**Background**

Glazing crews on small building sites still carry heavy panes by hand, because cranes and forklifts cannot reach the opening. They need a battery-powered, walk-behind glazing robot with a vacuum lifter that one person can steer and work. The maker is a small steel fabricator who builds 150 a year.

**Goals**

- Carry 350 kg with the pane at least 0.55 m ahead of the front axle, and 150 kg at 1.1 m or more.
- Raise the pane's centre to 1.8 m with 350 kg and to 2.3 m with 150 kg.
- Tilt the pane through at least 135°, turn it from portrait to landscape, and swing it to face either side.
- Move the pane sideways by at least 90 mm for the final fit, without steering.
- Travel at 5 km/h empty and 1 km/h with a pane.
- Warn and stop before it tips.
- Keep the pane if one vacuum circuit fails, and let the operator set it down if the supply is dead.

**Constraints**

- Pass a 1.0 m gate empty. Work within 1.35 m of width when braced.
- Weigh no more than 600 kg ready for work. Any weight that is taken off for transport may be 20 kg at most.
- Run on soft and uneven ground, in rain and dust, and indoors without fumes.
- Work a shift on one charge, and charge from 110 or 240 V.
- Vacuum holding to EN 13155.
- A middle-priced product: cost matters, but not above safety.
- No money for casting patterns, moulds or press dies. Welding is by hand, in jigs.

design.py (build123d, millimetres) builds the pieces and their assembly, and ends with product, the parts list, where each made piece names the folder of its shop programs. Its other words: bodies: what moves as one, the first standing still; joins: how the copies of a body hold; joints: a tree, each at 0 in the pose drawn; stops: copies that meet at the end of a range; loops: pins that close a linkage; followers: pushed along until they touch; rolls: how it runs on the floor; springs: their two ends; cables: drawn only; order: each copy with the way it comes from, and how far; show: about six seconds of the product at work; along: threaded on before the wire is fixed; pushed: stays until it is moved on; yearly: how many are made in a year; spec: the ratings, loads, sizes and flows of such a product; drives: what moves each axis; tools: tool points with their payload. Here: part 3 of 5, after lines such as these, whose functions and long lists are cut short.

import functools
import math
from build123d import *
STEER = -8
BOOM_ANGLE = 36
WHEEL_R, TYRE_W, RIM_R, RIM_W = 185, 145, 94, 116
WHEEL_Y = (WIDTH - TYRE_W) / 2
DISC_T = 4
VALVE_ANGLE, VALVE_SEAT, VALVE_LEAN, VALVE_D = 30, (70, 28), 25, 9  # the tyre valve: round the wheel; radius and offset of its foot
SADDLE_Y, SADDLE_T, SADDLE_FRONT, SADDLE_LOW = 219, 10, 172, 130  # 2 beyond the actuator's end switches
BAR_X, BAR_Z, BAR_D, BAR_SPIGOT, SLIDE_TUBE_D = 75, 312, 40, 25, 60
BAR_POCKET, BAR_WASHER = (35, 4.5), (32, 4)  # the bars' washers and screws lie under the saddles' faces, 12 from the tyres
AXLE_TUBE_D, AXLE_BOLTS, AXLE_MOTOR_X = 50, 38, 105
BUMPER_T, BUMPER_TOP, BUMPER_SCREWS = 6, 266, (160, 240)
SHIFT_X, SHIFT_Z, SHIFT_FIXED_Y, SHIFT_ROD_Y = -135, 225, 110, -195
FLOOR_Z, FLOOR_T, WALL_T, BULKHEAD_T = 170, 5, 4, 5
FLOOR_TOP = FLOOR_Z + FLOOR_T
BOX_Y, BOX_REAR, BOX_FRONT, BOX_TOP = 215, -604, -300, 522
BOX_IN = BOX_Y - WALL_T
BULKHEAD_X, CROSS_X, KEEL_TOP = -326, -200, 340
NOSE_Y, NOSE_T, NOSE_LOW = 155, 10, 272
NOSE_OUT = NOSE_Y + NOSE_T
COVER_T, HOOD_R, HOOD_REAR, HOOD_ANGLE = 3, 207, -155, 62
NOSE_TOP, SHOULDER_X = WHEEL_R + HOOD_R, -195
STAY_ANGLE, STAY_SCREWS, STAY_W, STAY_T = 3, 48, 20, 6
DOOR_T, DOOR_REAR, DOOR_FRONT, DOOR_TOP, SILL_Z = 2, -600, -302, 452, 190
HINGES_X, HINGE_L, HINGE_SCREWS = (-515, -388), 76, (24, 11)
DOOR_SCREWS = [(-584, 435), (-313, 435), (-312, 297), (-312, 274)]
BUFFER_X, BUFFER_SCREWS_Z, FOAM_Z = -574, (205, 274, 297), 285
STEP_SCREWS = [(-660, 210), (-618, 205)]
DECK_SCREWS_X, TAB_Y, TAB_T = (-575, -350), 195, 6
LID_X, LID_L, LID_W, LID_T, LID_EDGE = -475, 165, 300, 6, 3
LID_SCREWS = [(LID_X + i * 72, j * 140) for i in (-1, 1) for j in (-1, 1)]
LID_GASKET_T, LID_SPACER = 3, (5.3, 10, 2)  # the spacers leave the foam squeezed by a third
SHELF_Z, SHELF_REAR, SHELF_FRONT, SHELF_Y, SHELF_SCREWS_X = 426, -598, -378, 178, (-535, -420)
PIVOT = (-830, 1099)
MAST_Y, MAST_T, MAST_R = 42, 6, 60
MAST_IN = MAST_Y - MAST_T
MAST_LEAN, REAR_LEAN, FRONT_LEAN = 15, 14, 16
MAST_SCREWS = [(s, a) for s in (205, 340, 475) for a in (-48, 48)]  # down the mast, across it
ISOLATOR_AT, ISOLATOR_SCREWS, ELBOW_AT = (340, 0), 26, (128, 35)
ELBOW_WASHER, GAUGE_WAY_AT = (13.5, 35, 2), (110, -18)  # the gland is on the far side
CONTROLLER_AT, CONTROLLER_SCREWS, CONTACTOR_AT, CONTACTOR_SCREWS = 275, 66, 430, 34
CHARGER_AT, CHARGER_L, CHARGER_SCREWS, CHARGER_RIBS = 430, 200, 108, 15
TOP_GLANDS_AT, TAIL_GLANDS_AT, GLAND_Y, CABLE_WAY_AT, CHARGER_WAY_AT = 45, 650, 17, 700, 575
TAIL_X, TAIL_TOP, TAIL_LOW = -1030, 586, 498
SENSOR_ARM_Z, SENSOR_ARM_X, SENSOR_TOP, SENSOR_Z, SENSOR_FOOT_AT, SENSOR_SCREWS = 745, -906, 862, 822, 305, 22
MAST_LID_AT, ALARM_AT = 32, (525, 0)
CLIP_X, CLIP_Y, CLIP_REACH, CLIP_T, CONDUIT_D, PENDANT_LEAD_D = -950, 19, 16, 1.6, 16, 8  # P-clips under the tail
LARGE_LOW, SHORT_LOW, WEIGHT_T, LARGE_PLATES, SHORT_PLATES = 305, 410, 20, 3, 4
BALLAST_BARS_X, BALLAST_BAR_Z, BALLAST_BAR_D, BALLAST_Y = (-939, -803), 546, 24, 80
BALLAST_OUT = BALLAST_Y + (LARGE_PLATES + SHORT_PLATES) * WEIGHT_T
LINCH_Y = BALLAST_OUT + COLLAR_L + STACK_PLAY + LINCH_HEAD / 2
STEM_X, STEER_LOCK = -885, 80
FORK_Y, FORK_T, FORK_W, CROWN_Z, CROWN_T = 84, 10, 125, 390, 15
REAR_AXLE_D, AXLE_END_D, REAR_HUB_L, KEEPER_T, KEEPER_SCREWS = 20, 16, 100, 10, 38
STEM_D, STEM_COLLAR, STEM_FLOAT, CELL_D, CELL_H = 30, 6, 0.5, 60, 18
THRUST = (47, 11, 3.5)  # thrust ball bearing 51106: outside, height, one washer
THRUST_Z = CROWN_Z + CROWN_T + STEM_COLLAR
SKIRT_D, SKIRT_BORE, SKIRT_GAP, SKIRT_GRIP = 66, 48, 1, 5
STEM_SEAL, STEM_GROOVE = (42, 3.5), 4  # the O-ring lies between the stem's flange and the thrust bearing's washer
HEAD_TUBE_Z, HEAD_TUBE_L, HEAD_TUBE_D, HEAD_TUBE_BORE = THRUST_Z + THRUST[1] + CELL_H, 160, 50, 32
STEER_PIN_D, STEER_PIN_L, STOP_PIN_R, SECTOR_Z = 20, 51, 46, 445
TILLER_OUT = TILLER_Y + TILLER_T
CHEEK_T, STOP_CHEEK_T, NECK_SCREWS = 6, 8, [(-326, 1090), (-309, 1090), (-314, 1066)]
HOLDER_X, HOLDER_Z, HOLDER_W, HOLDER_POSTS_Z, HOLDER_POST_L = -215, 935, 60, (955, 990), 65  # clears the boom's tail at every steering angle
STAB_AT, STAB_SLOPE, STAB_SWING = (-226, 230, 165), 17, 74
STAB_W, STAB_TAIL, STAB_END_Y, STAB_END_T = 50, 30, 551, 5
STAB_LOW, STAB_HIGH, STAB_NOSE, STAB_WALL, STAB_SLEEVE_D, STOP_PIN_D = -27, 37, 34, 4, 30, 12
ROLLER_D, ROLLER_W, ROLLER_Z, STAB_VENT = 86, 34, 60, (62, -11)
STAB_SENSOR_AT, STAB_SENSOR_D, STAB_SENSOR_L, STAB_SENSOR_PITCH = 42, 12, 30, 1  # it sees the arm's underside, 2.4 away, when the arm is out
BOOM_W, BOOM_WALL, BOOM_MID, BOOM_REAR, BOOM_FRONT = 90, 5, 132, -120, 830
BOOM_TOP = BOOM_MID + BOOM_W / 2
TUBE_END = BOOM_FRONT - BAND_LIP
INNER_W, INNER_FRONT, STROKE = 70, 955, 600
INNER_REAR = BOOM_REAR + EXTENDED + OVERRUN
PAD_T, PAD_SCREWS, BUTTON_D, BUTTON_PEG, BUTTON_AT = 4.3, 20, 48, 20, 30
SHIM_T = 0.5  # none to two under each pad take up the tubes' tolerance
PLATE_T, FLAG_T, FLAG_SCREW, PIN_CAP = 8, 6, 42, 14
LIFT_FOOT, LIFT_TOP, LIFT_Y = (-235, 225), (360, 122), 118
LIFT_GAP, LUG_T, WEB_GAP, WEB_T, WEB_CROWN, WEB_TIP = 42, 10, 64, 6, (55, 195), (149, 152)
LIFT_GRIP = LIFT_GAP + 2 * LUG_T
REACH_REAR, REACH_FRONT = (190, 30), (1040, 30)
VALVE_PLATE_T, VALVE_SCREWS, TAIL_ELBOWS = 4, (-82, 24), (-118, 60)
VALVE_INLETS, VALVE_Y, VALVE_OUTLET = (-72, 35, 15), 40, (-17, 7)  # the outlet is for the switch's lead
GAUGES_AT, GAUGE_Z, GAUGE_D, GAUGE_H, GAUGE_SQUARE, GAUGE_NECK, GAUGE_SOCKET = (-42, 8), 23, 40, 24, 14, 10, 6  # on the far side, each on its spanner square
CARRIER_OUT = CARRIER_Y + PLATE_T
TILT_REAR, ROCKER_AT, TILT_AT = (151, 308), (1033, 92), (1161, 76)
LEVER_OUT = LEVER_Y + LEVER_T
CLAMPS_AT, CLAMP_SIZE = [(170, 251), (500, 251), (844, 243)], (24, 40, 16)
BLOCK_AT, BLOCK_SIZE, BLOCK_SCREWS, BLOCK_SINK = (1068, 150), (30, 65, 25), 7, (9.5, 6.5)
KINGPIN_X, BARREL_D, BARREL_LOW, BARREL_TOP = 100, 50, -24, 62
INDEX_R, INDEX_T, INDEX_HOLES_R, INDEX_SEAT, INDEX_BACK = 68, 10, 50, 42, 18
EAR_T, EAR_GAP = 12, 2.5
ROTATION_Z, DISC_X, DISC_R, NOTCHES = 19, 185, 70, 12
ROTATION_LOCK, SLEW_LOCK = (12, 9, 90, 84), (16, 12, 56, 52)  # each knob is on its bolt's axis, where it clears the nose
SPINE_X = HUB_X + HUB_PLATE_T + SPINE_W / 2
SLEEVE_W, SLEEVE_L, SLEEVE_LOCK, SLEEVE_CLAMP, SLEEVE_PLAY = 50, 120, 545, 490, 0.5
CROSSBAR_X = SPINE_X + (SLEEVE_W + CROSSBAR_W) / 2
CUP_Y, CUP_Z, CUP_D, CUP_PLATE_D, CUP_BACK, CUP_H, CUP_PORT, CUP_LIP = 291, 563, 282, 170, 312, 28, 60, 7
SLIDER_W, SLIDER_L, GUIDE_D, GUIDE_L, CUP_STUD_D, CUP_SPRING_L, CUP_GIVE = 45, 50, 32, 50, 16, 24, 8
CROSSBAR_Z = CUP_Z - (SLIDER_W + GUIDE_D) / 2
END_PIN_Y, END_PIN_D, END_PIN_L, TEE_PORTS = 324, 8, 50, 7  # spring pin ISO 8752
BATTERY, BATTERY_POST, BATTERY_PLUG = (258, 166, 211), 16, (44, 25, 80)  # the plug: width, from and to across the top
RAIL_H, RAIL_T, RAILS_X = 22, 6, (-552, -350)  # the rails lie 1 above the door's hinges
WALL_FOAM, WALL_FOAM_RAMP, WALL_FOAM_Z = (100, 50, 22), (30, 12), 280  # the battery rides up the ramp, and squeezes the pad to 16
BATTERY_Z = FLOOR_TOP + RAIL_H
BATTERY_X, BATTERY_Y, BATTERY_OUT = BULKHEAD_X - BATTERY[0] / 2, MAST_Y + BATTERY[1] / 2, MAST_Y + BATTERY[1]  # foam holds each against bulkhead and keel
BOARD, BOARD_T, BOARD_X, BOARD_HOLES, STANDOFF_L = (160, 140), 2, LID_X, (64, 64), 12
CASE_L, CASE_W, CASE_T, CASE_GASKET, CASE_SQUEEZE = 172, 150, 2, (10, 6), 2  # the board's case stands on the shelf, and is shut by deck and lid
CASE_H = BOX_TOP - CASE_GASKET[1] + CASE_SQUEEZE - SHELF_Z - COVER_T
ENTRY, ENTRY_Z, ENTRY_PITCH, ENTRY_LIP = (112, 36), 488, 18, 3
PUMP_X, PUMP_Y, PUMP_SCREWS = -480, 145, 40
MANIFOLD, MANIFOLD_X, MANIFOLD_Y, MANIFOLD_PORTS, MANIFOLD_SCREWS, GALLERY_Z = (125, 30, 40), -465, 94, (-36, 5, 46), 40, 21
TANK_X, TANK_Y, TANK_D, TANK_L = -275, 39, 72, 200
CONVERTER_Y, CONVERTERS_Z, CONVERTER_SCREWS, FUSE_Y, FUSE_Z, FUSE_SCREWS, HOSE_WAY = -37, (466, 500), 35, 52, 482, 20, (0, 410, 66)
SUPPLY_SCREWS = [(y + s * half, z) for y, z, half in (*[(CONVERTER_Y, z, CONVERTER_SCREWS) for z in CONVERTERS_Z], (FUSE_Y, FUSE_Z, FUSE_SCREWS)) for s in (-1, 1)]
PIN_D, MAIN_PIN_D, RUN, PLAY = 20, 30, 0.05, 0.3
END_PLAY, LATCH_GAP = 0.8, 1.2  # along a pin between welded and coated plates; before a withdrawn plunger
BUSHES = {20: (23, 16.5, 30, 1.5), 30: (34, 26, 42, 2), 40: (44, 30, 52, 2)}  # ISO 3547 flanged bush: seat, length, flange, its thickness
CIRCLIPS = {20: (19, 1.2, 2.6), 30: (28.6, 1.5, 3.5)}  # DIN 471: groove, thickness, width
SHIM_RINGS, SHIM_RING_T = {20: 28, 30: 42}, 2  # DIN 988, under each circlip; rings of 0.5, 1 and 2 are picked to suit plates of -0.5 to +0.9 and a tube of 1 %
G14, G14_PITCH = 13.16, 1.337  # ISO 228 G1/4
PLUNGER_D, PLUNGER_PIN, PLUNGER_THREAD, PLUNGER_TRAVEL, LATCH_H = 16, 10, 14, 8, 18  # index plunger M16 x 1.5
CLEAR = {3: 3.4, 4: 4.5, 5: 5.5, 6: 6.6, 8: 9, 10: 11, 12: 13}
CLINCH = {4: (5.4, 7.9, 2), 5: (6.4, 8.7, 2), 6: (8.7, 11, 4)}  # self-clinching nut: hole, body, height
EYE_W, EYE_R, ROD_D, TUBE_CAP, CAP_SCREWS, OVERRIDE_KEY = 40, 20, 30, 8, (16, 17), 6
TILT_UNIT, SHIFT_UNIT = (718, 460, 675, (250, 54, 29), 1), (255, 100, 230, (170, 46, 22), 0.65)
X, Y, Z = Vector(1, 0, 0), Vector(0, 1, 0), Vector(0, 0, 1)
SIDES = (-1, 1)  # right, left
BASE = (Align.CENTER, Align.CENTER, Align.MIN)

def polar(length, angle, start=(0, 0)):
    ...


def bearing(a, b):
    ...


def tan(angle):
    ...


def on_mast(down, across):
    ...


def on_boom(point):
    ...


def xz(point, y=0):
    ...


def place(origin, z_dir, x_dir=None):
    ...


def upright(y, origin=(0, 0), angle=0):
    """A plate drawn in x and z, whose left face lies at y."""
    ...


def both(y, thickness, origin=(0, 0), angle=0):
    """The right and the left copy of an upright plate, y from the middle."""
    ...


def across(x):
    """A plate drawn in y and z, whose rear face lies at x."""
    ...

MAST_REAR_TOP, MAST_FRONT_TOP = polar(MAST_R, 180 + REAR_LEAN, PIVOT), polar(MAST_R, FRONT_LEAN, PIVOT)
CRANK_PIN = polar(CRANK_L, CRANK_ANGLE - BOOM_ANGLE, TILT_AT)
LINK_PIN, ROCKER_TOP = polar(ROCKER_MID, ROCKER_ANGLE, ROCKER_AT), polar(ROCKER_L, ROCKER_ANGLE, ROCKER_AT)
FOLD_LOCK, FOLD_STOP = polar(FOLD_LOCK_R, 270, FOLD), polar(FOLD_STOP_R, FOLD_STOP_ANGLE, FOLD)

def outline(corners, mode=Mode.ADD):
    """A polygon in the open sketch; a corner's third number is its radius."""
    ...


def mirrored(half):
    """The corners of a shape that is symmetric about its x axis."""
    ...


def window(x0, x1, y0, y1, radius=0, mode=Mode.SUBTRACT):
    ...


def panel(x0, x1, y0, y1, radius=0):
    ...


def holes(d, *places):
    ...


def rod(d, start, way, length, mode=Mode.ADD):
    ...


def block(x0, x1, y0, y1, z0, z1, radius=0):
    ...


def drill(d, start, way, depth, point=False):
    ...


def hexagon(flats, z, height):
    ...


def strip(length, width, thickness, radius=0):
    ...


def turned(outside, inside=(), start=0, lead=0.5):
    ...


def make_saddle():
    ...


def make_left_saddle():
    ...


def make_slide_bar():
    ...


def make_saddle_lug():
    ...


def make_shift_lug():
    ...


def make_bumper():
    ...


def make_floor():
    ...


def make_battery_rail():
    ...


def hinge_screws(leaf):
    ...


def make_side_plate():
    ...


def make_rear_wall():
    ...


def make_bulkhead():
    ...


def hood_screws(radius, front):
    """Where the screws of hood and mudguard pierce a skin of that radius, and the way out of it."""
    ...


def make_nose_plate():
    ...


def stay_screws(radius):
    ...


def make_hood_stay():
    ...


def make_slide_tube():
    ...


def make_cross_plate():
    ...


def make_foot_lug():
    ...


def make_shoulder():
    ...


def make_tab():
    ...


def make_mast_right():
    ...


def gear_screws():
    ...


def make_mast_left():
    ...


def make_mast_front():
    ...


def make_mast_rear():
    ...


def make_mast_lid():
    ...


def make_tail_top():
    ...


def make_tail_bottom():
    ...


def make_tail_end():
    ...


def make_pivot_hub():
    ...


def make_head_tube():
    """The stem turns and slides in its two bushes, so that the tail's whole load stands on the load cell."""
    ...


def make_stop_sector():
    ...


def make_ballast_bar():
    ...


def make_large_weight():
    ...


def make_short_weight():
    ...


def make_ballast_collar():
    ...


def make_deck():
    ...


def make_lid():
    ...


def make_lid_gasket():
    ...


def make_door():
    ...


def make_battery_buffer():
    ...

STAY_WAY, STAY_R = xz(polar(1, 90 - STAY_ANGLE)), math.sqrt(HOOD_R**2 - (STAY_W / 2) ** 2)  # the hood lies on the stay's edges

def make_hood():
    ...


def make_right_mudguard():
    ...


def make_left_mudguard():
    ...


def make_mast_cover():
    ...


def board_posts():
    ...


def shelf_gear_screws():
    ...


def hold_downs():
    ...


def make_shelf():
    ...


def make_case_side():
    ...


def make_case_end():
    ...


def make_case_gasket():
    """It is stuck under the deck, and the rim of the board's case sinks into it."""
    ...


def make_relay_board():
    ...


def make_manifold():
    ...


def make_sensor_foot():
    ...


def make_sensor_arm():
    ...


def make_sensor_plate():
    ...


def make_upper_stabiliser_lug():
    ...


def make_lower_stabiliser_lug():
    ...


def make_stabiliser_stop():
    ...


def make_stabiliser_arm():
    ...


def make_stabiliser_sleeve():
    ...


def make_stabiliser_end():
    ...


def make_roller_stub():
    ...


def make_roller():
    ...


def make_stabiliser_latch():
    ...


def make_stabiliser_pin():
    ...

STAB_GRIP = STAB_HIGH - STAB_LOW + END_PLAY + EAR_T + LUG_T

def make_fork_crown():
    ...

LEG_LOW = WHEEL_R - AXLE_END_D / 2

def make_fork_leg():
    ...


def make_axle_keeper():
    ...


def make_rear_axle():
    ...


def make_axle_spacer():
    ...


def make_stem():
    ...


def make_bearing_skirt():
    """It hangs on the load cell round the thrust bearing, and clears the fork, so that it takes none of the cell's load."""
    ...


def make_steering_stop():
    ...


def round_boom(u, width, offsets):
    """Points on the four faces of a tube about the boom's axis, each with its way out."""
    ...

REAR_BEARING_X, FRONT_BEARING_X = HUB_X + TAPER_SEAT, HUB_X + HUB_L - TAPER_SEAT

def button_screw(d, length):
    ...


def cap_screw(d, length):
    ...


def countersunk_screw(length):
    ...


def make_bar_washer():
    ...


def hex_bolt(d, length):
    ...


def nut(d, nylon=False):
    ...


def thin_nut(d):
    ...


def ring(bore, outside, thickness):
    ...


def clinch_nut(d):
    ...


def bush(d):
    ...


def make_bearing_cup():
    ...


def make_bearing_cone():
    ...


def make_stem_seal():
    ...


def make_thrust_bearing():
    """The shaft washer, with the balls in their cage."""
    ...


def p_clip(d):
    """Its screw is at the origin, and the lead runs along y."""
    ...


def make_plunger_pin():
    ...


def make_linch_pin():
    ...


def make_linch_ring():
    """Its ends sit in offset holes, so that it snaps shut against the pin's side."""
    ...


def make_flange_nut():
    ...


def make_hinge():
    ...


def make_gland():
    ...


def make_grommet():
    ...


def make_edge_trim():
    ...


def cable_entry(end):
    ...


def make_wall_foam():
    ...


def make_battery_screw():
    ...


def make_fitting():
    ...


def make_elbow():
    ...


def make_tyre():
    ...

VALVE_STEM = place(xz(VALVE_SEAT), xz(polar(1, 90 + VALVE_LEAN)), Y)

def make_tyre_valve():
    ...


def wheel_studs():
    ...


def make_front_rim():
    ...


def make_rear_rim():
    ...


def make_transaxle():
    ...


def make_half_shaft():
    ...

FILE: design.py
def actuator_drive(unit, eye_w=EYE_W, motor_turn=0):
    """Rear eye, gearbox and motor; the eye's pin lies along y, the screw along z."""
    (motor_top, offset, radius), k = unit[3:]
    with BuildPart() as drive:
        with BuildSketch(Plane.XZ):
            outline([(-EYE_R * k, 36 * k), (-EYE_R * k, -EYE_R * k, 0.95 * EYE_R * k), (EYE_R * k, -EYE_R * k, 0.95 * EYE_R * k), (EYE_R * k, 36 * k)])
            holes(PIN_D + RUN if k == 1 else 12.1, (0, 0))
        extrude(amount=eye_w * k / 2, both=True)
        for z0, z1, seam in ((34, 61, 0), (61, 62, 0.8), (62, 90, 0)):  # the gearbox's halves, and the seam between them
            with BuildSketch(Plane.XY.offset(z0 * k).rotated((0, 0, motor_turn))):
                outline(mirrored([(seam - 30 * k, 29 * k - seam, 16 * k), (offset + radius + 2 - seam, radius + 2 - seam, radius - seam)]))
            extrude(amount=(z1 - z0) * k)
        with Locations(Pos(*polar(offset, motor_turn), 90 * k)):
            Cylinder(radius, motor_top - 90 * k, align=BASE)
        fillet(drive.edges().group_by(Axis.Z)[-1], 16 * k)
        with BuildSketch(Plane.XY.offset(motor_top)), Locations(polar(offset, motor_turn)):
            RegularPolygon(OVERRIDE_KEY / 2, 6, major_radius=False)  # a hexagon key winds it without current
        extrude(amount=-OVERRIDE_KEY, mode=Mode.SUBTRACT)
    return drive.part


def actuator_tube(unit):
    _, stroke, end, _, k = unit
    with BuildPart() as tube:
        with BuildSketch(Plane.XY.offset(90 * k)):
            RectangleRounded(46 * k, 48 * k, 8 * k)
            with Locations(*[(i * 23 * k, j * 9 * k) for i in SIDES for j in SIDES]):
                Rectangle(3 * k, 3 * k, mode=Mode.SUBTRACT)  # grooves of the extrusion
        extrude(amount=end - (90 + TUBE_CAP) * k)
        drill(ROD_D * k + 0.1, Z * end, -Z, 20 * k)
        drill(36 * k + 0.1, Z * (end - 20 * k), -Z, stroke + 20 * k)
    return tube.part


def actuator_cap(unit):
    _, _, end, _, k = unit
    with BuildPart() as cap:
        with BuildSketch(Plane.XY.offset(end)):
            RectangleRounded(46 * k, 48 * k, 8 * k)
        extrude(amount=-TUBE_CAP * k)
        fillet(cap.edges().group_by(Axis.Z)[-1], 2)
        rod((ROD_D + 6) * k, Z * end, Z, 3 * k)  # wiper
        for corner in [Vector(i * CAP_SCREWS[0] * k, j * CAP_SCREWS[1] * k, end) for i in SIDES for j in SIDES]:
            rod(7 * k, corner, Z, 2 * k)  # screw head
            drill(3 * k, corner + Z * 2 * k, -Z, 2 * k)
        drill(ROD_D * k + 0.1, Z * (end - TUBE_CAP), Z, 2 * TUBE_CAP)
    return cap.part


def actuator_rod(unit, eye_w=EYE_W):
    """The rod with its eye at the origin and its nut at the lower end."""
    closed, stroke, end, _, k = unit
    length = closed - end + stroke + 40 * k
    with BuildPart() as ram:
        rod(ROD_D * k, (0, 0, 0), -Z, length)
        rod(36 * k, -Z * length, Z, 20 * k)
        rod(2 * EYE_R * k, -Y * eye_w * k / 2, Y, eye_w * k)
        drill(PIN_D + RUN if k == 1 else 12.1, -Y * eye_w, Y, 2 * eye_w)
    return ram.part


def make_cup_plate():
    with BuildPart() as plate:
        with BuildSketch(Plane.XZ):
            outline([(0, 0), (CUP_PLATE_D / 2, 0, 3), (CUP_PLATE_D / 2, 18), (0, 18)])
        revolve(axis=Axis.Z)
        drill(12, (0, 0, 0), Z, 16.5)
        drill(G14, (CUP_PORT, 0, 0), Z, 18)
    return plate.part


def make_cup_seal():
    with BuildPart() as seal:
        with BuildSketch(Plane.XZ):
            outline([(CUP_PLATE_D / 2, 4), (CUP_PLATE_D / 2 + 14, 6, 20), (CUP_D / 2, CUP_H - 4, 1.5), (CUP_D / 2, CUP_H), (CUP_D / 2 - CUP_LIP, CUP_H), (CUP_PLATE_D / 2 + 15, 23), (0, 23), (0, 18), (CUP_PLATE_D / 2, 18)])
        revolve(axis=Axis.Z)
        drill(8, (CUP_PORT, 0, 0), Z, CUP_H)
    return seal.part


HEAD_Z, HEAD_END, BUTTERFLY_X, GRIP_D, SIDE_SWITCH = 1062, -564, -522, 32, (-425, 1068)
KEY_SWITCH, BATTERY_LAMP, KEY_EYE = (-385, 0, 1100), (-428, 0, 1106), 24


def make_tiller_head():
    rows = ((-338, 56, 1052, 1102), (-385, 76, 1044, 1108), (-450, 88, 1034, 1110), (-515, 88, 1022, 1108), (HEAD_END, 84, 1020, 1100))  # x, width, bottom, top
    with BuildPart() as head:
        for x, width, low, high in rows:
            with BuildSketch(Plane.YZ.offset(x)), Locations((0, (low + high) / 2)):
                RectangleRounded(width, high - low, 16)
        loft()
        block(-339, -302, -TILLER_OUT - 0.5, TILLER_OUT + 0.5, 1056, 1100)
        for s in SIDES:
            bows = [(BUTTERFLY_X, s * 20, HEAD_Z), (BUTTERFLY_X, s * 75, HEAD_Z), (-502, s * 140, 1042), (-455, s * 160, 1036), (-384, s * 100, 1050), (-370, s * 10, 1076)]
            grip = Wire([Edge.make_line(*bows[:2]), Edge.make_spline([Vector(p) for p in bows[1:]], [Y * s, Vector(0.1, -s, 0.2)])])
            add(Solid.sweep(Face(Wire.make_circle(GRIP_D / 2, Plane(bows[0], z_dir=Y))), grip))
            for x, y, z, d in ((-374, 24, 1076, 54), (-375, 52, 1068, 50), (-378, 84, 1057, 41)):  # shoulder
                with BuildSketch(Plane((x, s * y, z), z_dir=Y)):
                    Circle(d / 2)
            loft()
            with Locations(xz(SIDE_SWITCH, s * 48)):
                Box(30, 16, 12, rotation=(0, -30, 0), mode=Mode.SUBTRACT)
            for point in NECK_SCREWS:
                drill(6, xz(point, s * (TILLER_OUT + 0.5)), -Y * s, 13)
        with Locations((-462, 0, 1114)):
            Box(50, 46, 16, mode=Mode.SUBTRACT)
        drill(20, KEY_SWITCH, Z, 20)
        drill(8, BATTERY_LAMP, Z, 10)
    return head.part


def make_belly_button():
    with BuildPart() as button:
        for x, width, height, radius in ((0, 76, 80, 16), (-14, 72, 78, 20), (-26, 54, 62, 20)):
            with BuildSketch(Plane.YZ.offset(HEAD_END + x)), Locations((0, HEAD_Z - 2)):
                RectangleRounded(width, height, radius)
        loft()
    return button.part


def make_side_switch():
    with BuildPart() as switch:
        block(-14.5, 14.5, -5.5, 5.5, 0, 9, 2)
    return switch.part


def make_butterfly():
    with BuildPart() as wing:
        with BuildSketch():
            outline([(26, 14, 14), (0, 32, 20), (-36, 12, 6), (-34, -36, 6), (-14, -36, 6), (26, -20, 20)])
            holes(GRIP_D + 0.6, (0, 0))
        extrude(amount=20)
    return wing.part


def make_horn_button():
    with BuildPart() as button:
        block(-24, 24, -22, 22, 0, 10, 3)
    return button.part


def make_key_switch():
    with BuildPart() as key:
        rod(20, (0, 0, 0), Z, 13)
        block(-12, 12, -1.2, 1.2, 13, 30)
        drill(2.1, (-6, -2, KEY_EYE), Y, 4)
    return key.part


def make_key_ring():
    with BuildPart() as loop:
        with Locations(Pos(-6, 0, KEY_EYE) * Rot(Y=-25) * Pos(-12, 0, 0)):
            Torus(12, 0.75)
    return loop.part


def make_battery_lamp():
    with BuildPart() as lamp:
        Cylinder(4, 7, align=BASE)
        fillet(lamp.edges().group_by(Axis.Z)[-1], 3)
    return lamp.part


PENDANT = (48, 48, 330)


def make_pendant():
    with BuildPart() as pendant:
        block(-PENDANT[0] / 2, PENDANT[0] / 2, -PENDANT[1] / 2, PENDANT[1] / 2, 0, PENDANT[2], 8)
        rod(18, (0, 0, 0), -Z, 25)
    return pendant.part


def make_pendant_button():
    return turned([(17, 4)], lead=1)


def make_stop_button():
    with BuildPart() as stop:
        with BuildSketch(Plane.XZ):
            outline([(0, 0), (10, 0), (10, 8), (15, 8, 2), (15, 18, 6), (0, 20)])
        revolve(axis=Axis.Z)
    return stop.part


def make_release_valve():
    with BuildPart() as valve:
        block(-65, 30, -VALVE_Y, VALVE_Y, 0, 46, 2)
        block(-100, -60, -35, 35, 0, 41)
        for s in SIDES:
            drill(CLEAR[5], (VALVE_SCREWS[0], s * VALVE_SCREWS[1], 0), Z, 41)
            drill(G14, (30, s * 22, 28), -X, 10)
            drill(8, (VALVE_INLETS[0], s * VALVE_INLETS[1], VALVE_INLETS[2]), -Y * s, 14)
        for u in GAUGES_AT:
            drill(G14, (u, VALVE_Y, GAUGE_Z), -Y, 10)
        rod(10, xz(VALVE_OUTLET, VALVE_Y), Y, 8)
    return valve.part


def make_valve_knob():
    with BuildPart() as knob:
        rod(8, (0, 0, 0), Z, 6)
        with Locations((0, 0, 14)):
            Sphere(12)
    return knob.part


def make_charger():
    with BuildPart() as charger:
        block(-CHARGER_L / 2, CHARGER_L / 2, -48, 48, 0, 62, 14)
        with BuildSketch(Plane.XY.offset(40)), GridLocations(11, 96, CHARGER_RIBS, 2):
            Rectangle(4, 12)
        extrude(amount=22, mode=Mode.SUBTRACT)  # cooling ribs
        block(-CHARGER_SCREWS - 8, CHARGER_SCREWS + 8, -15, 15, 0, 4)
        for s in SIDES:
            drill(CLEAR[5], (s * CHARGER_SCREWS, 0, 0), Z, 4)
        with Locations((CHARGER_L / 2, -16, 32)):
            Box(32, 24.5, 16.5, mode=Mode.SUBTRACT)  # mains inlet IEC 60320 C18
    return charger.part


def make_isolator():
    with BuildPart() as isolator:
        with BuildSketch():
            SlotOverall(70, 44)
            holes(CLEAR[5], *[(s * ISOLATOR_SCREWS, 0) for s in SIDES])
        extrude(amount=6)
        rod(30, Z * 6, Z, 20)
        rod(36, (0, 0, 0), -Z, 30)
        drill(13.1, Z * 26, -Z, 12)
        drill(20, Z * 20, -Z, 4)  # bayonet groove
    return isolator.part


def make_isolator_key():
    with BuildPart() as key:
        rod(13, -Z * 12, Z, 26)
        block(-9, 9, -2, 2, -10, -6)  # bayonet lugs
        block(-16, 34, -4, 4, 12, 32, 3)
    return key.part


def flanged_unit(half, width, height):
    """A box with a foot for two M5 screws, half apart from its middle."""
    with BuildPart() as unit:
        block(8 - half, half - 8, -width / 2, width / 2, 0, height, 3)
        block(-half - 7, half + 7, -14, 14, 0, 4)
        for s in SIDES:
            drill(CLEAR[5], (s * half, 0, 0), Z, 4)
    return unit.part


def tapped_unit(half, length, width, height):
    """A box with two M5 threads in its base, half apart from its middle."""
    with BuildPart() as unit:
        block(-length / 2, length / 2, -width / 2, width / 2, 0, height, 3)
        for s in SIDES:
            drill(5, (s * half, 0, 0), Z, 11)
    return unit.part


def make_battery():
    """Its covered posts are wired to a keyed plug beside the pull strap, on the door's side."""
    length, width, height = BATTERY
    with BuildPart() as battery:
        block(-length / 2, length / 2, -width / 2, width / 2, 0, height - BATTERY_POST, 4)
        for s in SIDES:
            rod(18, (s * 95, 0, height), -Z, BATTERY_POST)
        block(-BATTERY_PLUG[0] / 2, BATTERY_PLUG[0] / 2, *BATTERY_PLUG[1:], height - 17, height, 1)
        with BuildSketch(Plane.XY.offset(135)):
            panel(-55, 55, width / 2 - 1, width / 2 + 6, 3)
            window(-45, 45, width / 2, width / 2 + 4)  # the webbing lies flat, and lifts into a loop
        extrude(amount=25)
    return battery.part


def make_pump():
    with BuildPart() as pump:
        block(-55, 55, -28, 28, 0, 12)
        rod(52, (-60, 0, 36), X, 75)  # motor
        block(5, 61, -28, 28, 10, 70, 5)  # crankcase
        block(2, 64, -31, 31, 68, 84, 4)  # head over the diaphragm
        for s in SIDES:
            drill(5, (s * PUMP_SCREWS, 0, 0), Z, 11)
    return pump.part

def make_tank():
    with BuildPart() as tank:
        with BuildSketch(Plane.XZ):
            outline([(0, 0), (14, 0), (14, 10), (TANK_D / 2, 10, 16), (TANK_D / 2, TANK_L - 6, 16), (12, TANK_L - 6), (12, TANK_L), (0, TANK_L)])
            outline([(0, 18), (TANK_D / 2 - 2, 18, 14), (TANK_D / 2 - 2, TANK_L - 10, 14), (0, TANK_L - 10)], Mode.SUBTRACT)
        revolve(axis=Axis.Z)
        drill(8, (0, 0, 0), Z, 14)
        drill(G14, Z * TANK_L, -Z, 12)
    return tank.part


def threaded_unit(d, length):
    """A round unit on a G1/4 stub with a hexagon."""
    with BuildPart() as unit:
        rod(G14, (0, 0, 0), -Z, 8)
        hexagon(17, 0, 8)
        rod(d, Z * 8, Z, length - 8)
        fillet(unit.edges().group_by(Axis.Z)[-1], 2)
        drill(8, -Z * 8, Z, 14)
    return unit.part


def make_check_valve():
    with BuildPart() as valve:
        add(threaded_unit(16, 32))
        rod(14, Z * 22, X, 20)
        drill(8, (20, 0, 22), -X, 14)
    return valve.part


def make_alarm():
    with BuildPart() as alarm:
        with BuildSketch(Plane.XZ):
            outline([(0, -8), (8, -8), (8, 0), (15, 0), (15, 20, 8), (0, 20)])
        revolve(axis=Axis.Z)
    return alarm.part


def make_load_cell():
    """A ring, centred by the flange of the head tube's lower bush."""
    flange, t = BUSHES[STEM_D][2:]
    return turned([(CELL_D, CELL_H)], [(HEAD_TUBE_BORE, CELL_H - t - 0.5), (flange + 0.2, t + 0.5)])


GAUGE_FACE, GAUGE_SOCKET_Z = GAUGE_NECK + GAUGE_H - 5, GAUGE_NECK + GAUGE_H / 2


def make_gauge():
    with BuildPart() as gauge:
        Box(GAUGE_SQUARE, GAUGE_SQUARE, GAUGE_NECK, align=BASE)
        rod(GAUGE_D, Z * GAUGE_NECK, Z, GAUGE_H)
        rod(8, (0, 0, GAUGE_SOCKET_Z), -Y, GAUGE_D / 2 + GAUGE_SOCKET)  # M8 socket of the contact
        rod(G14, (0, 0, 0), -Z, 8)
        drill(8, -Z * 8, Z, 14)
        drill(36, Z * GAUGE_FACE, Z, 5)
        rod(5, Z * GAUGE_FACE, Z, 2)
        with BuildSketch(Plane.XY.offset(GAUGE_FACE + 1).rotated((0, 0, 60))):
            outline(mirrored([(-5, 1.2), (14, 0.2)]))  # pointer
        extrude(amount=0.5)
    return gauge.part


def make_gauge_dial():
    with BuildPart() as dial:
        with BuildSketch(Plane.XY.offset(GAUGE_FACE)):
            Circle(18)
            holes(5, (0, 0))
            with PolarLocations(15, 11, -45, 270, endpoint=True):
                Rectangle(3, 0.6, mode=Mode.SUBTRACT)
        extrude(amount=0.5)
    return dial.part


def make_stabiliser_sensor():
    """Its face is at z = 0; its lead leaves sideways."""
    with BuildPart() as sensor:
        rod(STAB_SENSOR_D, (0, 0, 0), -Z, STAB_SENSOR_L)
        rod(6, Z * (4 - STAB_SENSOR_L), -X, 10)
    return sensor.part


BOOM = Pos(xz(PIVOT)) * Rot(Y=-BOOM_ANGLE)
TUBES = BOOM * Pos(0, 0, BOOM_MID)
HEAD = Pos(xz(on_boom(TILT_AT)))
FRAME = HEAD * Pos(0, 0, ROTATION_Z)
TILLER = Pos(STEM_X, 0, 0) * Rot(Z=STEER)
MAST_FACE = place(xz(MAST_FRONT_TOP), xz(polar(1, FRONT_LEAN)), xz(polar(1, FRONT_LEAN - 90)))
MAST_BACK = place(xz(MAST_REAR_TOP), xz(polar(1, 180 + REAR_LEAN)), xz(polar(1, REAR_LEAN - 90)))
DOWN_MAST = xz(polar(1, MAST_LEAN - 90))
STABS = [place((STAB_AT[0], s * STAB_AT[1], STAB_AT[2]), (0, *polar(1, 90 - s * STAB_SLOPE)), (0, *polar(s, -s * STAB_SLOPE))) for s in SIDES]
WHEELS = [place((0, s * WHEEL_Y, WHEEL_R), Y * s, xz(polar(1, VALVE_ANGLE))) for s in SIDES]
REAR_WHEEL = TILLER * place(Z * WHEEL_R, -Y, X)
ROLLERS = [place((STAB_AT[0], s * (STAB_END_Y + STAB_END_T), ROLLER_Z), Y * s, X) for s in SIDES]
ENDS = [FRAME, FRAME * Rot(X=180)]  # upper and lower half of the cup frame
CUPS = [end * place((CUP_BACK, s * CUP_Y, CUP_Z), X, -Y) for end in ENDS for s in SIDES]
SLIDERS = [end * place((CROSSBAR_X - SLEEVE_PLAY, s * CUP_Y, CROSSBAR_Z), Y, X) for end in ENDS for s in SIDES]
SLEEVES = [end * Pos(SPINE_X, SLEEVE_PLAY, 0) for end in ENDS]  # each is drawn against the spine by its lever
SLEEVE_LOCKS = [sleeve * place((0, SLEEVE_W / 2, SLEEVE_CLAMP), Y, -Z) for sleeve in SLEEVES]
END_PINS = [FRAME * Pos(CROSSBAR_X, s * END_PIN_Y, -k * CROSSBAR_Z) for k in SIDES for s in SIDES]
TEES = [place(p, (0, -0.6, 0.8), -X) for p in ((282, -195, 1925), (282, -219, 1908))]
SLIDER_LOCKS = [p * place(-X * SLIDER_W / 2, -X, Y) for p in SLIDERS]
HOLDER = TILLER * Pos(HOLDER_X, TILLER_OUT + HOLDER_POST_L + HOLDER_W / 2, HOLDER_Z)
VALVE = BOOM * Pos(0, 0, BOOM_TOP + VALVE_PLATE_T)
COUPLINGS = BOOM * upright(-CARRIER_OUT, BLOCK_AT, -BOOM_ANGLE)
CLAMPS = [BOOM * upright(-CARRIER_OUT, point, angle) for point, angle in zip(CLAMPS_AT, (0, 0, -8))]
MANIFOLDS = [Pos(MANIFOLD_X, s * MANIFOLD_Y, SHELF_Z + COVER_T) for s in SIDES]
PORTS = [[m * Pos(x, 0, MANIFOLD[2]) for x in MANIFOLD_PORTS] for m in MANIFOLDS]
ISOLATOR = place(xz(on_mast(*ISOLATOR_AT), -MAST_Y - DOOR_T), -Y, DOWN_MAST)
GAUGES = [VALVE * place((u, VALVE_Y, GAUGE_Z), Y, -X) for u in GAUGES_AT]
CUP_ELBOWS = [cup * Pos(CUP_PORT, 0, 0) * Rot(Y=180) * Rot(Z=turn) for cup, turn in zip(CUPS, (135, 180, 90, 180))]
MAST_ELBOWS = [place(xz(on_mast(*ELBOW_AT), s * (MAST_Y + ELBOW_WASHER[2])), Y * s, -Z) for s in SIDES]
VALVE_ELBOWS = [VALVE * Pos(TAIL_ELBOWS[0], s * TAIL_ELBOWS[1], 0) for s in SIDES]
CHECK_VALVES = [ports[0] * Rot(Z=90 * s) for s, ports in zip(SIDES, PORTS)]
BATTERIES = [Pos(BATTERY_X, s * BATTERY_Y, BATTERY_Z) * Rot(Z=90 - 90 * s) for s in SIDES]
CLIPS = [place((CLIP_X, s * CLIP_Y, TAIL_LOW - MAST_T), -Z, Y * s) for s in SIDES]


def strut(foot, top, y=0):
    """An actuator between two pins: the places of its case and its rod, and its length."""
    way = xz(top) - xz(foot)
    return place(xz(foot, y), way, Y.cross(way)), place(xz(top, y), way, Y.cross(way)), way.length


LIFTS = [strut(LIFT_FOOT, on_boom(LIFT_TOP), s * LIFT_Y) for s in SIDES]
REACH = strut(on_boom(REACH_REAR), on_boom(REACH_FRONT))
TILTER = strut(on_boom(TILT_REAR), on_boom(ROCKER_TOP))
SHIFTER = [place((SHIFT_X, y, SHIFT_Z), -Y, X) for y in (SHIFT_FIXED_Y, SHIFT_ROD_Y)]
SHIFT_EYE = EYE_W * SHIFT_UNIT[4] / 2
LATCHES = [stab * place((STAB_NOSE + PLUNGER_THREAD + LATCH_GAP, 0, STAB_W / 2 + LATCH_H), X, Z) for stab in STABS]
PLUNGERS = [*LATCHES, TILLER * place(xz(FOLD_LOCK, -TILLER_OUT - 0.5 - PLUNGER_THREAD), -Y)]
BOLTS = [(FRAME * place((DISC_X + EAR_T / 2, 0, -DISC_R - 1), -Z, X), ROTATION_LOCK), (HEAD * Pos(KINGPIN_X + INDEX_HOLES_R, 0, BARREL_TOP + EAR_GAP), SLEW_LOCK)]
BEARINGS = [FRAME * place(X * REAR_BEARING_X, -X), FRAME * place(X * FRONT_BEARING_X, X)]
STEM = Pos(STEM_X, 0, 0)
SKIRT = STEM * Pos(0, 0, CROWN_Z + CROWN_T + SKIRT_GAP)
STAB_SENSORS = [stab * Pos(STAB_SENSOR_AT, 0, STAB_LOW - END_PLAY / 2) for stab in STABS]
CASE_ENDS = {end: across(BOARD_X + end * (CASE_L - CASE_T) / 2 - CASE_T / 2) for end in SIDES}
LID_Z = BOX_TOP + COVER_T + LID_SPACER[2]


def pinned(frame, point, grip, side=-1, y=0):
    """A cross pin's place, with its head on that side, and its grip."""
    return frame * place(xz(point, y + side * grip / 2), Y * side), grip


def shim_place(pin, grip, count=1):
    """Of the last of so many shim rings behind a pin's grip."""
    return pin * Pos(0, 0, -grip - END_PLAY / 2 - count * SHIM_RING_T)


def clip_place(d, shim):
    return shim * Pos(0, 0, -END_PLAY / 2 - CIRCLIPS[d][1] - 0.05)


FOOT_Y = LIFT_Y - LIFT_GRIP / 2
LIFT_PINS = [pinned(BOOM, LIFT_TOP, LIFT_GRIP, s, s * LIFT_Y) for s in SIDES]
NOSE_PINS = [pinned(BOOM, p, 2 * CARRIER_OUT) for p in (REACH_FRONT, ROCKER_AT, TILT_AT, TILT_REAR)]
LEVER_PINS = [pinned(BOOM, p, 2 * LEVER_OUT) for p in (LINK_PIN, CRANK_PIN, ROCKER_TOP)]
CHEEK_PIN = pinned(BOOM, REACH_REAR, BOOM_W + 2 * PLATE_T)
STAB_PINS = [(stab * Pos(0, 0, STAB_HIGH + END_PLAY / 2 + EAR_T), STAB_GRIP) for stab in STABS]
SMALL_SHIMS = [shim_place(*pin) for pin in (*LIFT_PINS, *NOSE_PINS, *LEVER_PINS, (*CHEEK_PIN, 2), *STAB_PINS)]
KINGPIN = HEAD * Pos(KINGPIN_X, 0, BARREL_TOP + EAR_GAP + EAR_T)
LINCH_PINS = [place((x, s * LINCH_Y, BALLAST_BAR_Z + BALLAST_BAR_D / 2), Z, X * s) for x in BALLAST_BARS_X for s in SIDES]
GLANDS = [*[face * Pos(at, s * GLAND_Y, 0) for face, at in ((MAST_FACE, TOP_GLANDS_AT), (MAST_BACK, TAIL_GLANDS_AT)) for s in SIDES], MAST_FACE * Pos(CHARGER_WAY_AT, 0, 0), MAST_BACK * Pos(SENSOR_FOOT_AT, 0, MAST_T), place(xz(on_mast(*GAUGE_WAY_AT), MAST_Y), Y)]
BUFFER_SCREWS = [place((BUFFER_X, s * (BOX_Y + DOOR_T), z), Y * s) for s in SIDES for z in BUFFER_SCREWS_Z]
FRONT_PADS = [TUBES * place(p, way, X) for p, way in round_boom(TUBE_END, BOOM_W - 2 * (BOOM_WALL + SHIM_T + PAD_T), (0,))]
REAR_PADS = [TUBES * place(p, way) for p, way in round_boom(INNER_REAR + BUTTON_AT, INNER_W, (0,))]
CHEEKS_Y = [TILLER_OUT + 0.5 + t for t in (CHEEK_T, STOP_CHEEK_T)]
STAB_STOP = (STAB_W + STOP_PIN_D) / 2
SHOULDER_WAY = (xz((SHOULDER_X, NOSE_TOP)) - xz((BOX_FRONT, BOX_TOP))).normalized()
STRAP_SLOPE = bearing(WEB_TIP, WEB_CROWN)
LIFT_LUGS_Y = [s * LIFT_Y + y for s in SIDES for y in (-LIFT_GAP / 2, LIFT_GAP / 2 + LUG_T)]


def outward(point, y):
    """The places of a right and a left part that face outward, y from the middle."""
    return [place(xz(point, s * y), Y * s, X) for s in SIDES]


def copies(piece, places):
    return [p * piece for p in places]


BAR_ENDS = [p for s in SIDES for p in outward((s * BAR_X, BAR_Z), SADDLE_Y + SADDLE_T - BAR_POCKET[1])]

if __name__ == "__main__":
    tyre, tyre_valve, plunger_pin, nylon_nut = make_tyre(), make_tyre_valve(), make_plunger_pin(), nut(12, True)
    assembly = Compound(children=[
        # front axle
        upright(-SADDLE_Y) * make_saddle(),  # Saddle-1
        upright(SADDLE_Y + SADDLE_T) * make_left_saddle(),  # Left saddle-1
        Pos(SHIFT_X, SHIFT_ROD_Y, SHIFT_Z - SHIFT_EYE - LUG_T) * Rot(Z=90) * make_saddle_lug(),  # Saddle lug-1
        *copies(make_slide_bar(), [upright(0, (s * BAR_X, BAR_Z)) for s in SIDES]),  # Slide bar
        *copies(make_bar_washer(), BAR_ENDS),  # Bar washer
        *copies(countersunk_screw(20), [p * Pos(0, 0, BAR_WASHER[1]) for p in BAR_ENDS]),  # Bar screw
        Pos(0, 0, WHEEL_R) * make_transaxle(),  # Transaxle-1
        *copies(hex_bolt(10, 25), [place((i * AXLE_BOLTS, s * (SADDLE_Y + SADDLE_T), WHEEL_R + j * AXLE_BOLTS), Y * s) for s in SIDES for i in SIDES for j in SIDES]),  # Axle bolt
        across(SADDLE_FRONT) * make_bumper(),  # Bumper-1
        *copies(button_screw(5, 16), [place((SADDLE_FRONT + BUMPER_T, s * (SADDLE_Y + SADDLE_T / 2), z), X) for s in SIDES for z in BUMPER_SCREWS]),  # Bumper screw
        *copies(make_half_shaft(), WHEELS),  # Half shaft
        *copies(make_front_rim(), WHEELS),  # Front rim
        *copies(tyre, WHEELS),  # Front tyre
        *copies(tyre_valve, [wheel * VALVE_STEM for wheel in WHEELS]),  # Front valve
        *copies(make_flange_nut(), [wheel * Pos(*p, DISC_T) for wheel in WHEELS for p in wheel_studs()]),  # Wheel nut
        SHIFTER[0] * actuator_drive(SHIFT_UNIT, motor_turn=-90),  # Shift motor-1
        SHIFTER[0] * actuator_tube(SHIFT_UNIT),  # Shift tube-1
        SHIFTER[0] * actuator_cap(SHIFT_UNIT),  # Shift cap-1
        SHIFTER[1] * actuator_rod(SHIFT_UNIT),  # Shift rod-1
        *copies(hex_bolt(12, 55), [place((SHIFT_X, y, SHIFT_Z - SHIFT_EYE - LUG_T), -Z) for y in (SHIFT_FIXED_Y, SHIFT_ROD_Y)]),  # Shift bolt
        *copies(nylon_nut, [Pos(SHIFT_X, y, SHIFT_Z + SHIFT_EYE) for y in (SHIFT_FIXED_Y, SHIFT_ROD_Y)]),  # Shift nut
        # chassis
        Pos(0, 0, FLOOR_Z) * make_floor(),  # Floor-1
        *copies(make_side_plate(), both(BOX_IN, WALL_T)),  # Side plate
        *copies(button_screw(4, 6), [place(xz(p, s * BOX_Y), Y * s) for s in SIDES for p in STEP_SCREWS]),  # Step screw
        *copies(make_battery_rail(), [across(x - RAIL_T / 2) * Pos(y, FLOOR_TOP + RAIL_H / 2) for y in (-BOX_IN, MAST_Y) for x in RAILS_X]),  # Battery rail
        *copies(make_rear_wall(), both(MAST_Y, BOX_IN - MAST_Y)),  # Rear wall
        across(BULKHEAD_X) * make_bulkhead(),  # Bulkhead-1
        *copies(make_nose_plate(), both(NOSE_Y, NOSE_T)),  # Nose plate
        *copies(make_slide_tube(), [upright(0, (s * BAR_X, BAR_Z)) for s in SIDES]),  # Slide tube
        *copies(bush(BAR_D), [p for s in SIDES for p in outward((s * BAR_X, BAR_Z), NOSE_OUT)]),  # Slide bush
        place((CROSS_X, 0, FLOOR_TOP), X, Z) * make_cross_plate(),  # Cross plate-1
        place(Z * WHEEL_R + STAY_WAY * (STAY_R - STAY_T), STAY_WAY, Y.cross(STAY_WAY)) * make_hood_stay(),  # Hood stay-1
        Pos(SHIFT_X, SHIFT_FIXED_Y, SHIFT_Z - SHIFT_EYE - LUG_T) * make_shift_lug(),  # Shift lug-1
        *copies(make_foot_lug(), [upright(y) for y in LIFT_LUGS_Y]),  # Foot lug
        *copies(make_shoulder(), [place((BOX_FRONT, s * (BOX_IN + NOSE_OUT) / 2, BOX_TOP), Y.cross(SHOULDER_WAY), SHOULDER_WAY) for s in SIDES]),  # Shoulder
        *copies(make_tab(), [Pos(x, s * TAB_Y, z - TAB_T) * Rot(Z=90 * s) for xs, z in ((SHELF_SCREWS_X, SHELF_Z), (DECK_SCREWS_X, BOX_TOP)) for s in SIDES for x in xs]),  # Tab
        upright(-MAST_IN) * make_mast_right(),  # Mast right-1
        upright(MAST_Y) * make_mast_left(),  # Mast left-1
        MAST_FACE * Pos(0, 0, -MAST_T) * make_mast_front(),  # Mast front-1
        MAST_BACK * Pos(0, 0, -MAST_T) * make_mast_rear(),  # Mast rear-1
        place(xz(on_mast(MAST_LID_AT, MAST_T - MAST_R)), -DOWN_MAST, xz(polar(1, MAST_LEAN))) * make_mast_lid(),  # Mast lid-1
        Pos(0, 0, TAIL_TOP) * make_tail_top(),  # Tail top-1
        Pos(0, 0, TAIL_LOW - MAST_T) * make_tail_bottom(),  # Tail bottom-1
        place((TAIL_X, 0, TAIL_LOW), -X, Z) * make_tail_end(),  # Tail end-1
        upright(0, PIVOT) * make_pivot_hub(),  # Pivot hub-1
        STEM * Pos(0, 0, HEAD_TUBE_Z) * make_head_tube(),  # Head tube-1
        STEM * Pos(0, 0, SECTOR_Z) * make_stop_sector(),  # Stop sector-1
        *copies(make_ballast_bar(), [upright(0, (x, BALLAST_BAR_Z)) for x in BALLAST_BARS_X]),  # Ballast bar
        *copies(make_short_weight(), [p for k in range(SHORT_PLATES) for p in both(BALLAST_Y + k * WEIGHT_T, WEIGHT_T)]),  # Short weight
        *copies(make_large_weight(), [p for k in range(LARGE_PLATES) for p in both(BALLAST_Y + (SHORT_PLATES + k) * WEIGHT_T, WEIGHT_T)]),  # Large weight
        *copies(make_ballast_collar(), [p for x in BALLAST_BARS_X for p in outward((x, BALLAST_BAR_Z), BALLAST_OUT)]),  # Ballast collar
        *copies(make_linch_pin(), LINCH_PINS),  # Linch pin
        *copies(make_linch_ring(), LINCH_PINS),  # Linch ring
        # covers
        Pos(0, 0, BOX_TOP) * make_deck(),  # Deck-1
        *copies(button_screw(5, 10), [Pos(x, s * TAB_Y, BOX_TOP + COVER_T) for s in SIDES for x in DECK_SCREWS_X]),  # Deck screw
        Pos(0, 0, BOX_TOP + COVER_T) * make_lid_gasket(),  # Lid gasket-1
        *copies(ring(*LID_SPACER), [Pos(*p, BOX_TOP + COVER_T) for p in LID_SCREWS]),  # Lid spacer
        Pos(0, 0, LID_Z) * make_lid(),  # Lid-1
        *copies(button_screw(5, 16), [Pos(*p, LID_Z + LID_T) for p in LID_SCREWS]),  # Lid screw
        *copies(clinch_nut(5), [place((*p, BOX_TOP), -Z) for p in LID_SCREWS]),  # Lid nut
        *copies(make_door(), both(BOX_Y, DOOR_T)),  # Door
        *copies(button_screw(4, 8), [place(xz(p, s * (BOX_Y + DOOR_T)), Y * s) for s in SIDES for p in DOOR_SCREWS]),  # Door screw
        *copies(make_battery_buffer(), both(BOX_IN, WALL_T)),  # Battery buffer
        *copies(button_screw(4, 6), BUFFER_SCREWS),  # Buffer screw
        *copies(strip(45, 40, BOX_IN - BATTERY_OUT), outward((BUFFER_X + 10, FOAM_Z), BATTERY_OUT)),  # Door foam
        *copies(make_hinge(), [place((x, s * BOX_Y, SILL_Z), Y * s, -X * s) for s in SIDES for x in HINGES_X]),  # Door hinge
        *copies(button_screw(4, 10), [place(xz(p, s * (BOX_Y + 6)), Y * s) for s in SIDES for leaf in SIDES for p in hinge_screws(leaf)]),  # Hinge screw
        *copies(clinch_nut(4), [place(xz(p, s * BOX_Y), -Y * s) for s in SIDES for p in hinge_screws(1)]),  # Hinge nut
        Location() * make_hood(),  # Hood-1
        *copies(button_screw(5, 12), [place(xz(p, s * (NOSE_Y + NOSE_T / 2)), xz(way)) for s in SIDES for p, way in hood_screws(HOOD_R + COVER_T, True)[-1:]]),  # Hood screw
        *copies(button_screw(5, 10), [place(p, STAY_WAY) for p in stay_screws(HOOD_R + COVER_T)]),  # Stay screw
        Location() * make_right_mudguard(),  # Right mudguard-1
        Location() * make_left_mudguard(),  # Left mudguard-1
        *copies(button_screw(5, 16), [place(xz(p, s * (NOSE_Y + NOSE_T / 2)), xz(way)) for s in SIDES for p, way in hood_screws(HOOD_R + 2 * COVER_T, False)]),  # Mudguard screw
        upright(-MAST_Y, PIVOT, MAST_LEAN - 90) * make_mast_cover(),  # Mast cover-1
        *copies(button_screw(5, 8), [place(xz(on_mast(*p), -MAST_Y - DOOR_T), -Y) for p in MAST_SCREWS]),  # Cover screw
        # electrics and vacuum
        *copies(make_battery(), BATTERIES),  # Battery
        *copies(make_wall_foam(), [place((BOX_REAR + WALL_T, s * BATTERY_Y, WALL_FOAM_Z), X, Y * s) for s in SIDES]),  # Wall foam
        *copies(make_battery_screw(), [Pos(*p, BATTERY_Z + BATTERY[2] - BATTERY_POST) for p in hold_downs()]),  # Battery screw
        *copies(clinch_nut(6), [place((*p, SHELF_Z), -Z) for p in hold_downs()]),  # Shelf nut
        *copies(thin_nut(6), [place((*p, SHELF_Z - CLINCH[6][2]), -Z) for p in hold_downs()]),  # Battery nut
        Pos(0, 0, SHELF_Z) * make_shelf(),  # Shelf-1
        *copies(make_case_side(), both(CASE_W / 2 - CASE_T, CASE_T, (BOARD_X - CASE_L / 2 + CASE_T, SHELF_Z + COVER_T + CASE_H / 2))),  # Case side
        *copies(make_case_end(), CASE_ENDS.values()),  # Case end
        CASE_ENDS[-1] * Pos(0, ENTRY_Z) * cable_entry(-1),  # Rear cable entry-1
        CASE_ENDS[1] * Pos(0, ENTRY_Z) * cable_entry(1),  # Front cable entry-1
        Pos(BOARD_X, 0, BOX_TOP - CASE_GASKET[1]) * make_case_gasket(),  # Case gasket-1
        *copies(button_screw(5, 10), [Pos(x, s * TAB_Y, SHELF_Z + COVER_T) for s in SIDES for x in SHELF_SCREWS_X]),  # Shelf screw
        *copies(ring(3, 4.2, STANDOFF_L), [Pos(*p, SHELF_Z) for p in board_posts()]),  # Standoff
        Pos(BOARD_X, 0, SHELF_Z + STANDOFF_L) * make_relay_board(),  # Relay board-1
        *copies(cap_screw(3, 8), [Pos(*p, SHELF_Z + STANDOFF_L + BOARD_T) for p in board_posts()]),  # Board screw
        *copies(make_pump(), [Pos(PUMP_X, s * PUMP_Y, SHELF_Z + COVER_T) for s in SIDES]),  # Vacuum pump
        *copies(make_manifold(), MANIFOLDS),  # Manifold
        *copies(button_screw(5, 10), [place((*p, SHELF_Z), -Z) for p in shelf_gear_screws()]),  # Gear screw
        *copies(threaded_unit(28, 52), [m * place((-MANIFOLD[0] / 2, 0, GALLERY_Z), -X) for m in MANIFOLDS]),  # Vacuum filter
        *copies(threaded_unit(27, 48), [ports[1] for ports in PORTS]),  # Vacuum switch
        *copies(make_check_valve(), CHECK_VALVES),  # Check valve
        *copies(make_fitting(), [ports[2] for ports in PORTS]),  # Manifold fitting
        *copies(make_tank(), [Pos(TANK_X, s * TANK_Y, FLOOR_TOP) for s in SIDES]),  # Vacuum tank
        *copies(make_fitting(), [Pos(TANK_X, s * TANK_Y, FLOOR_TOP + TANK_L) for s in SIDES]),  # Tank fitting
        *copies(button_screw(8, 16), [place((TANK_X, s * TANK_Y, FLOOR_Z), -Z) for s in SIDES]),  # Tank screw
        *copies(tapped_unit(CONVERTER_SCREWS, 100, 30, 26), [place((BULKHEAD_X, CONVERTER_Y, z), -X, Y) for z in CONVERTERS_Z]),  # Converter
        place((BULKHEAD_X, FUSE_Y, FUSE_Z), -X, Y) * tapped_unit(FUSE_SCREWS, 70, 34, 30),  # Main fuse-1
        *copies(button_screw(5, 12), [place((BULKHEAD_X + BULKHEAD_T, *p), X) for p in SUPPLY_SCREWS]),  # Bulkhead screw
        place((BULKHEAD_X, *HOSE_WAY[:2]), X) * make_grommet(),  # Bulkhead grommet-1
        MAST_FACE * Pos(CABLE_WAY_AT, 0, -MAST_T) * make_edge_trim(),  # Edge trim-1
        place(xz(on_mast(*ALARM_AT), MAST_Y), Y) * make_alarm(),  # Vacuum alarm-1
        STEM * Pos(0, 0, HEAD_TUBE_Z - CELL_H) * make_load_cell(),  # Load cell-1
        CLIPS[0] * p_clip(CONDUIT_D),  # Conduit clip-1
        CLIPS[1] * p_clip(PENDANT_LEAD_D),  # Lead clip-1
        *copies(button_screw(5, 8), [clip * Pos(0, 0, CLIP_T) for clip in CLIPS]),  # Clip screw
        place(xz(on_mast(CONTROLLER_AT, 0), MAST_IN), -Y, DOWN_MAST) * flanged_unit(CONTROLLER_SCREWS, 70, 38),  # Traction controller-1
        place(xz(on_mast(CONTACTOR_AT, 0), MAST_IN), -Y, DOWN_MAST) * flanged_unit(CONTACTOR_SCREWS, 46, 48),  # Contactor-1
        *copies(button_screw(5, 10), [place(xz(p, MAST_IN - 4), -Y) for p in gear_screws()]),  # Controller screw
        ISOLATOR * make_isolator(),  # Isolator-1
        ISOLATOR * Pos(0, 0, 26) * Rot(Z=90) * make_isolator_key(),  # Isolator key-1
        *copies(button_screw(5, 12), [ISOLATOR * Pos(s * ISOLATOR_SCREWS, 0, 6) for s in SIDES]),  # Isolator screw
        *copies(clinch_nut(5), [ISOLATOR * place((s * ISOLATOR_SCREWS, 0, -DOOR_T), -Z) for s in SIDES]),  # Isolator nut
        MAST_FACE * Pos(CHARGER_AT, 0, 0) * make_charger(),  # Charger-1
        *copies(button_screw(5, 10), [MAST_FACE * Pos(CHARGER_AT + s * CHARGER_SCREWS, 0, 4) for s in SIDES]),  # Charger screw
        *copies(make_gland(), GLANDS),  # Cable gland
        *copies(make_gauge(), GAUGES),  # Vacuum gauge
        *copies(make_gauge_dial(), GAUGES),  # Gauge dial
        *copies(make_elbow(), MAST_ELBOWS),  # Mast elbow
        *copies(ring(*ELBOW_WASHER), outward(on_mast(*ELBOW_AT), MAST_Y)),  # Elbow washer
        MAST_BACK * Pos(SENSOR_FOOT_AT, 0, 0) * make_sensor_foot(),  # Sensor foot-1

        Pos(0, 0, SENSOR_ARM_Z) * make_sensor_arm(),  # Sensor arm-1
        across(SENSOR_ARM_X - MAST_T) * make_sensor_plate(),  # Sensor plate-1
        *copies(button_screw(6, 12), [MAST_BACK * Pos(SENSOR_FOOT_AT, s * SENSOR_SCREWS, MAST_T) for s in SIDES]),  # Bracket screw
        place((SENSOR_ARM_X, 0, SENSOR_Z), X, Z) * tapped_unit(18, 60, 54, 26),  # Tipping sensor-1
        *copies(button_screw(5, 12), [place((SENSOR_ARM_X - MAST_T, 0, SENSOR_Z + s * 18), -X) for s in SIDES]),  # Sensor screw
        # stabilisers
        *copies(make_upper_stabiliser_lug(), [stab * Pos(0, 0, STAB_HIGH + END_PLAY / 2) for stab in STABS]),  # Upper stabiliser lug
        *copies(make_lower_stabiliser_lug(), [stab * Pos(0, 0, STAB_LOW - END_PLAY / 2 - LUG_T) for stab in STABS]),  # Lower stabiliser lug
        *copies(make_stabiliser_stop(), [stab * Pos(-STAB_STOP * tan(STAB_SWING / 2), s * STAB_STOP, STAB_LOW - END_PLAY / 2) for stab, s in zip(STABS, SIDES)]),  # Stabiliser stop
        *copies(make_stabiliser_arm(), STABS),  # Stabiliser arm
        *copies(make_stabiliser_sleeve(), STABS),  # Stabiliser sleeve
        *copies(make_stabiliser_end(), [place((STAB_AT[0], s * STAB_END_Y, STAB_AT[2] - (STAB_END_Y - STAB_AT[1]) * tan(STAB_SLOPE) - 27), Y * s, Z) for s in SIDES]),  # Stabiliser end
        *copies(make_roller_stub(), ROLLERS),  # Roller stub
        *copies(make_roller(), [p * Pos(0, 0, 0.5) for p in ROLLERS]),  # Roller
        *copies(ring(10.5, 30, 2.5), [p * Pos(0, 0, ROLLER_W + 1) for p in ROLLERS]),  # Roller washer
        *copies(button_screw(10, 20), [p * Pos(0, 0, ROLLER_W + 3.5) for p in ROLLERS]),  # Roller screw
        *copies(make_stabiliser_latch(), [p * Pos(0, 0, -EAR_T) for p in LATCHES]),  # Stabiliser latch
        *copies(make_stabiliser_pin(), [p for p, _ in STAB_PINS]),  # Stabiliser pin
        *copies(button_screw(6, 8), [stab * Pos(*STAB_VENT, STAB_W / 2) for stab in STABS]),  # Vent screw
        *copies(make_stabiliser_sensor(), STAB_SENSORS),  # Stabiliser sensor
        *copies(thin_nut(STAB_SENSOR_D), [p * place(-Z * LUG_T, -Z) for p in STAB_SENSORS]),  # Sensor nut
        # steering
        TILLER * Pos(0, 0, CROWN_Z) * make_fork_crown(),  # Fork crown-1
        *copies(make_fork_leg(), [TILLER * p for p in both(FORK_Y, FORK_T)]),  # Fork leg
        TILLER * make_stem(),  # Stem-1
        TILLER * Pos(-STOP_PIN_R, 0, CROWN_Z + CROWN_T) * make_steering_stop(),  # Steering stop-1
        REAR_WHEEL * make_rear_rim(),  # Rear rim-1
        REAR_WHEEL * tyre,  # Rear tyre-1
        REAR_WHEEL * VALVE_STEM * tyre_valve,  # Rear valve-1
        REAR_WHEEL * make_rear_axle(),  # Rear axle-1
        *copies(make_axle_spacer(), [TILLER * p for p in outward((0, WHEEL_R), (REAR_HUB_L + PLAY) / 2)]),  # Axle spacer
        *copies(make_axle_keeper(), [TILLER * Pos(0, s * (FORK_Y + FORK_T / 2), LEG_LOW - KEEPER_T) for s in SIDES]),  # Axle keeper
        *copies(cap_screw(5, 20), [TILLER * place((i * KEEPER_SCREWS, s * (FORK_Y + FORK_T / 2), LEG_LOW - KEEPER_T), -Z) for s in SIDES for i in SIDES]),  # Keeper screw
        *copies(make_bearing_cup(), BEARINGS),  # Bearing cup
        *copies(make_bearing_cone(), BEARINGS),  # Bearing cone
        TILLER * Pos(0, 0, THRUST_Z) * make_thrust_bearing(),  # Thrust bearing-1
        STEM * Pos(0, 0, THRUST_Z + THRUST[1] - THRUST[2]) * ring(STEM_D + 2, THRUST[0], THRUST[2]),  # Thrust race-1
        SKIRT * make_bearing_skirt(),  # Bearing skirt-1
        TILLER * Pos(0, 0, THRUST_Z - STEM_GROOVE / 2) * make_stem_seal(),  # Stem seal-1
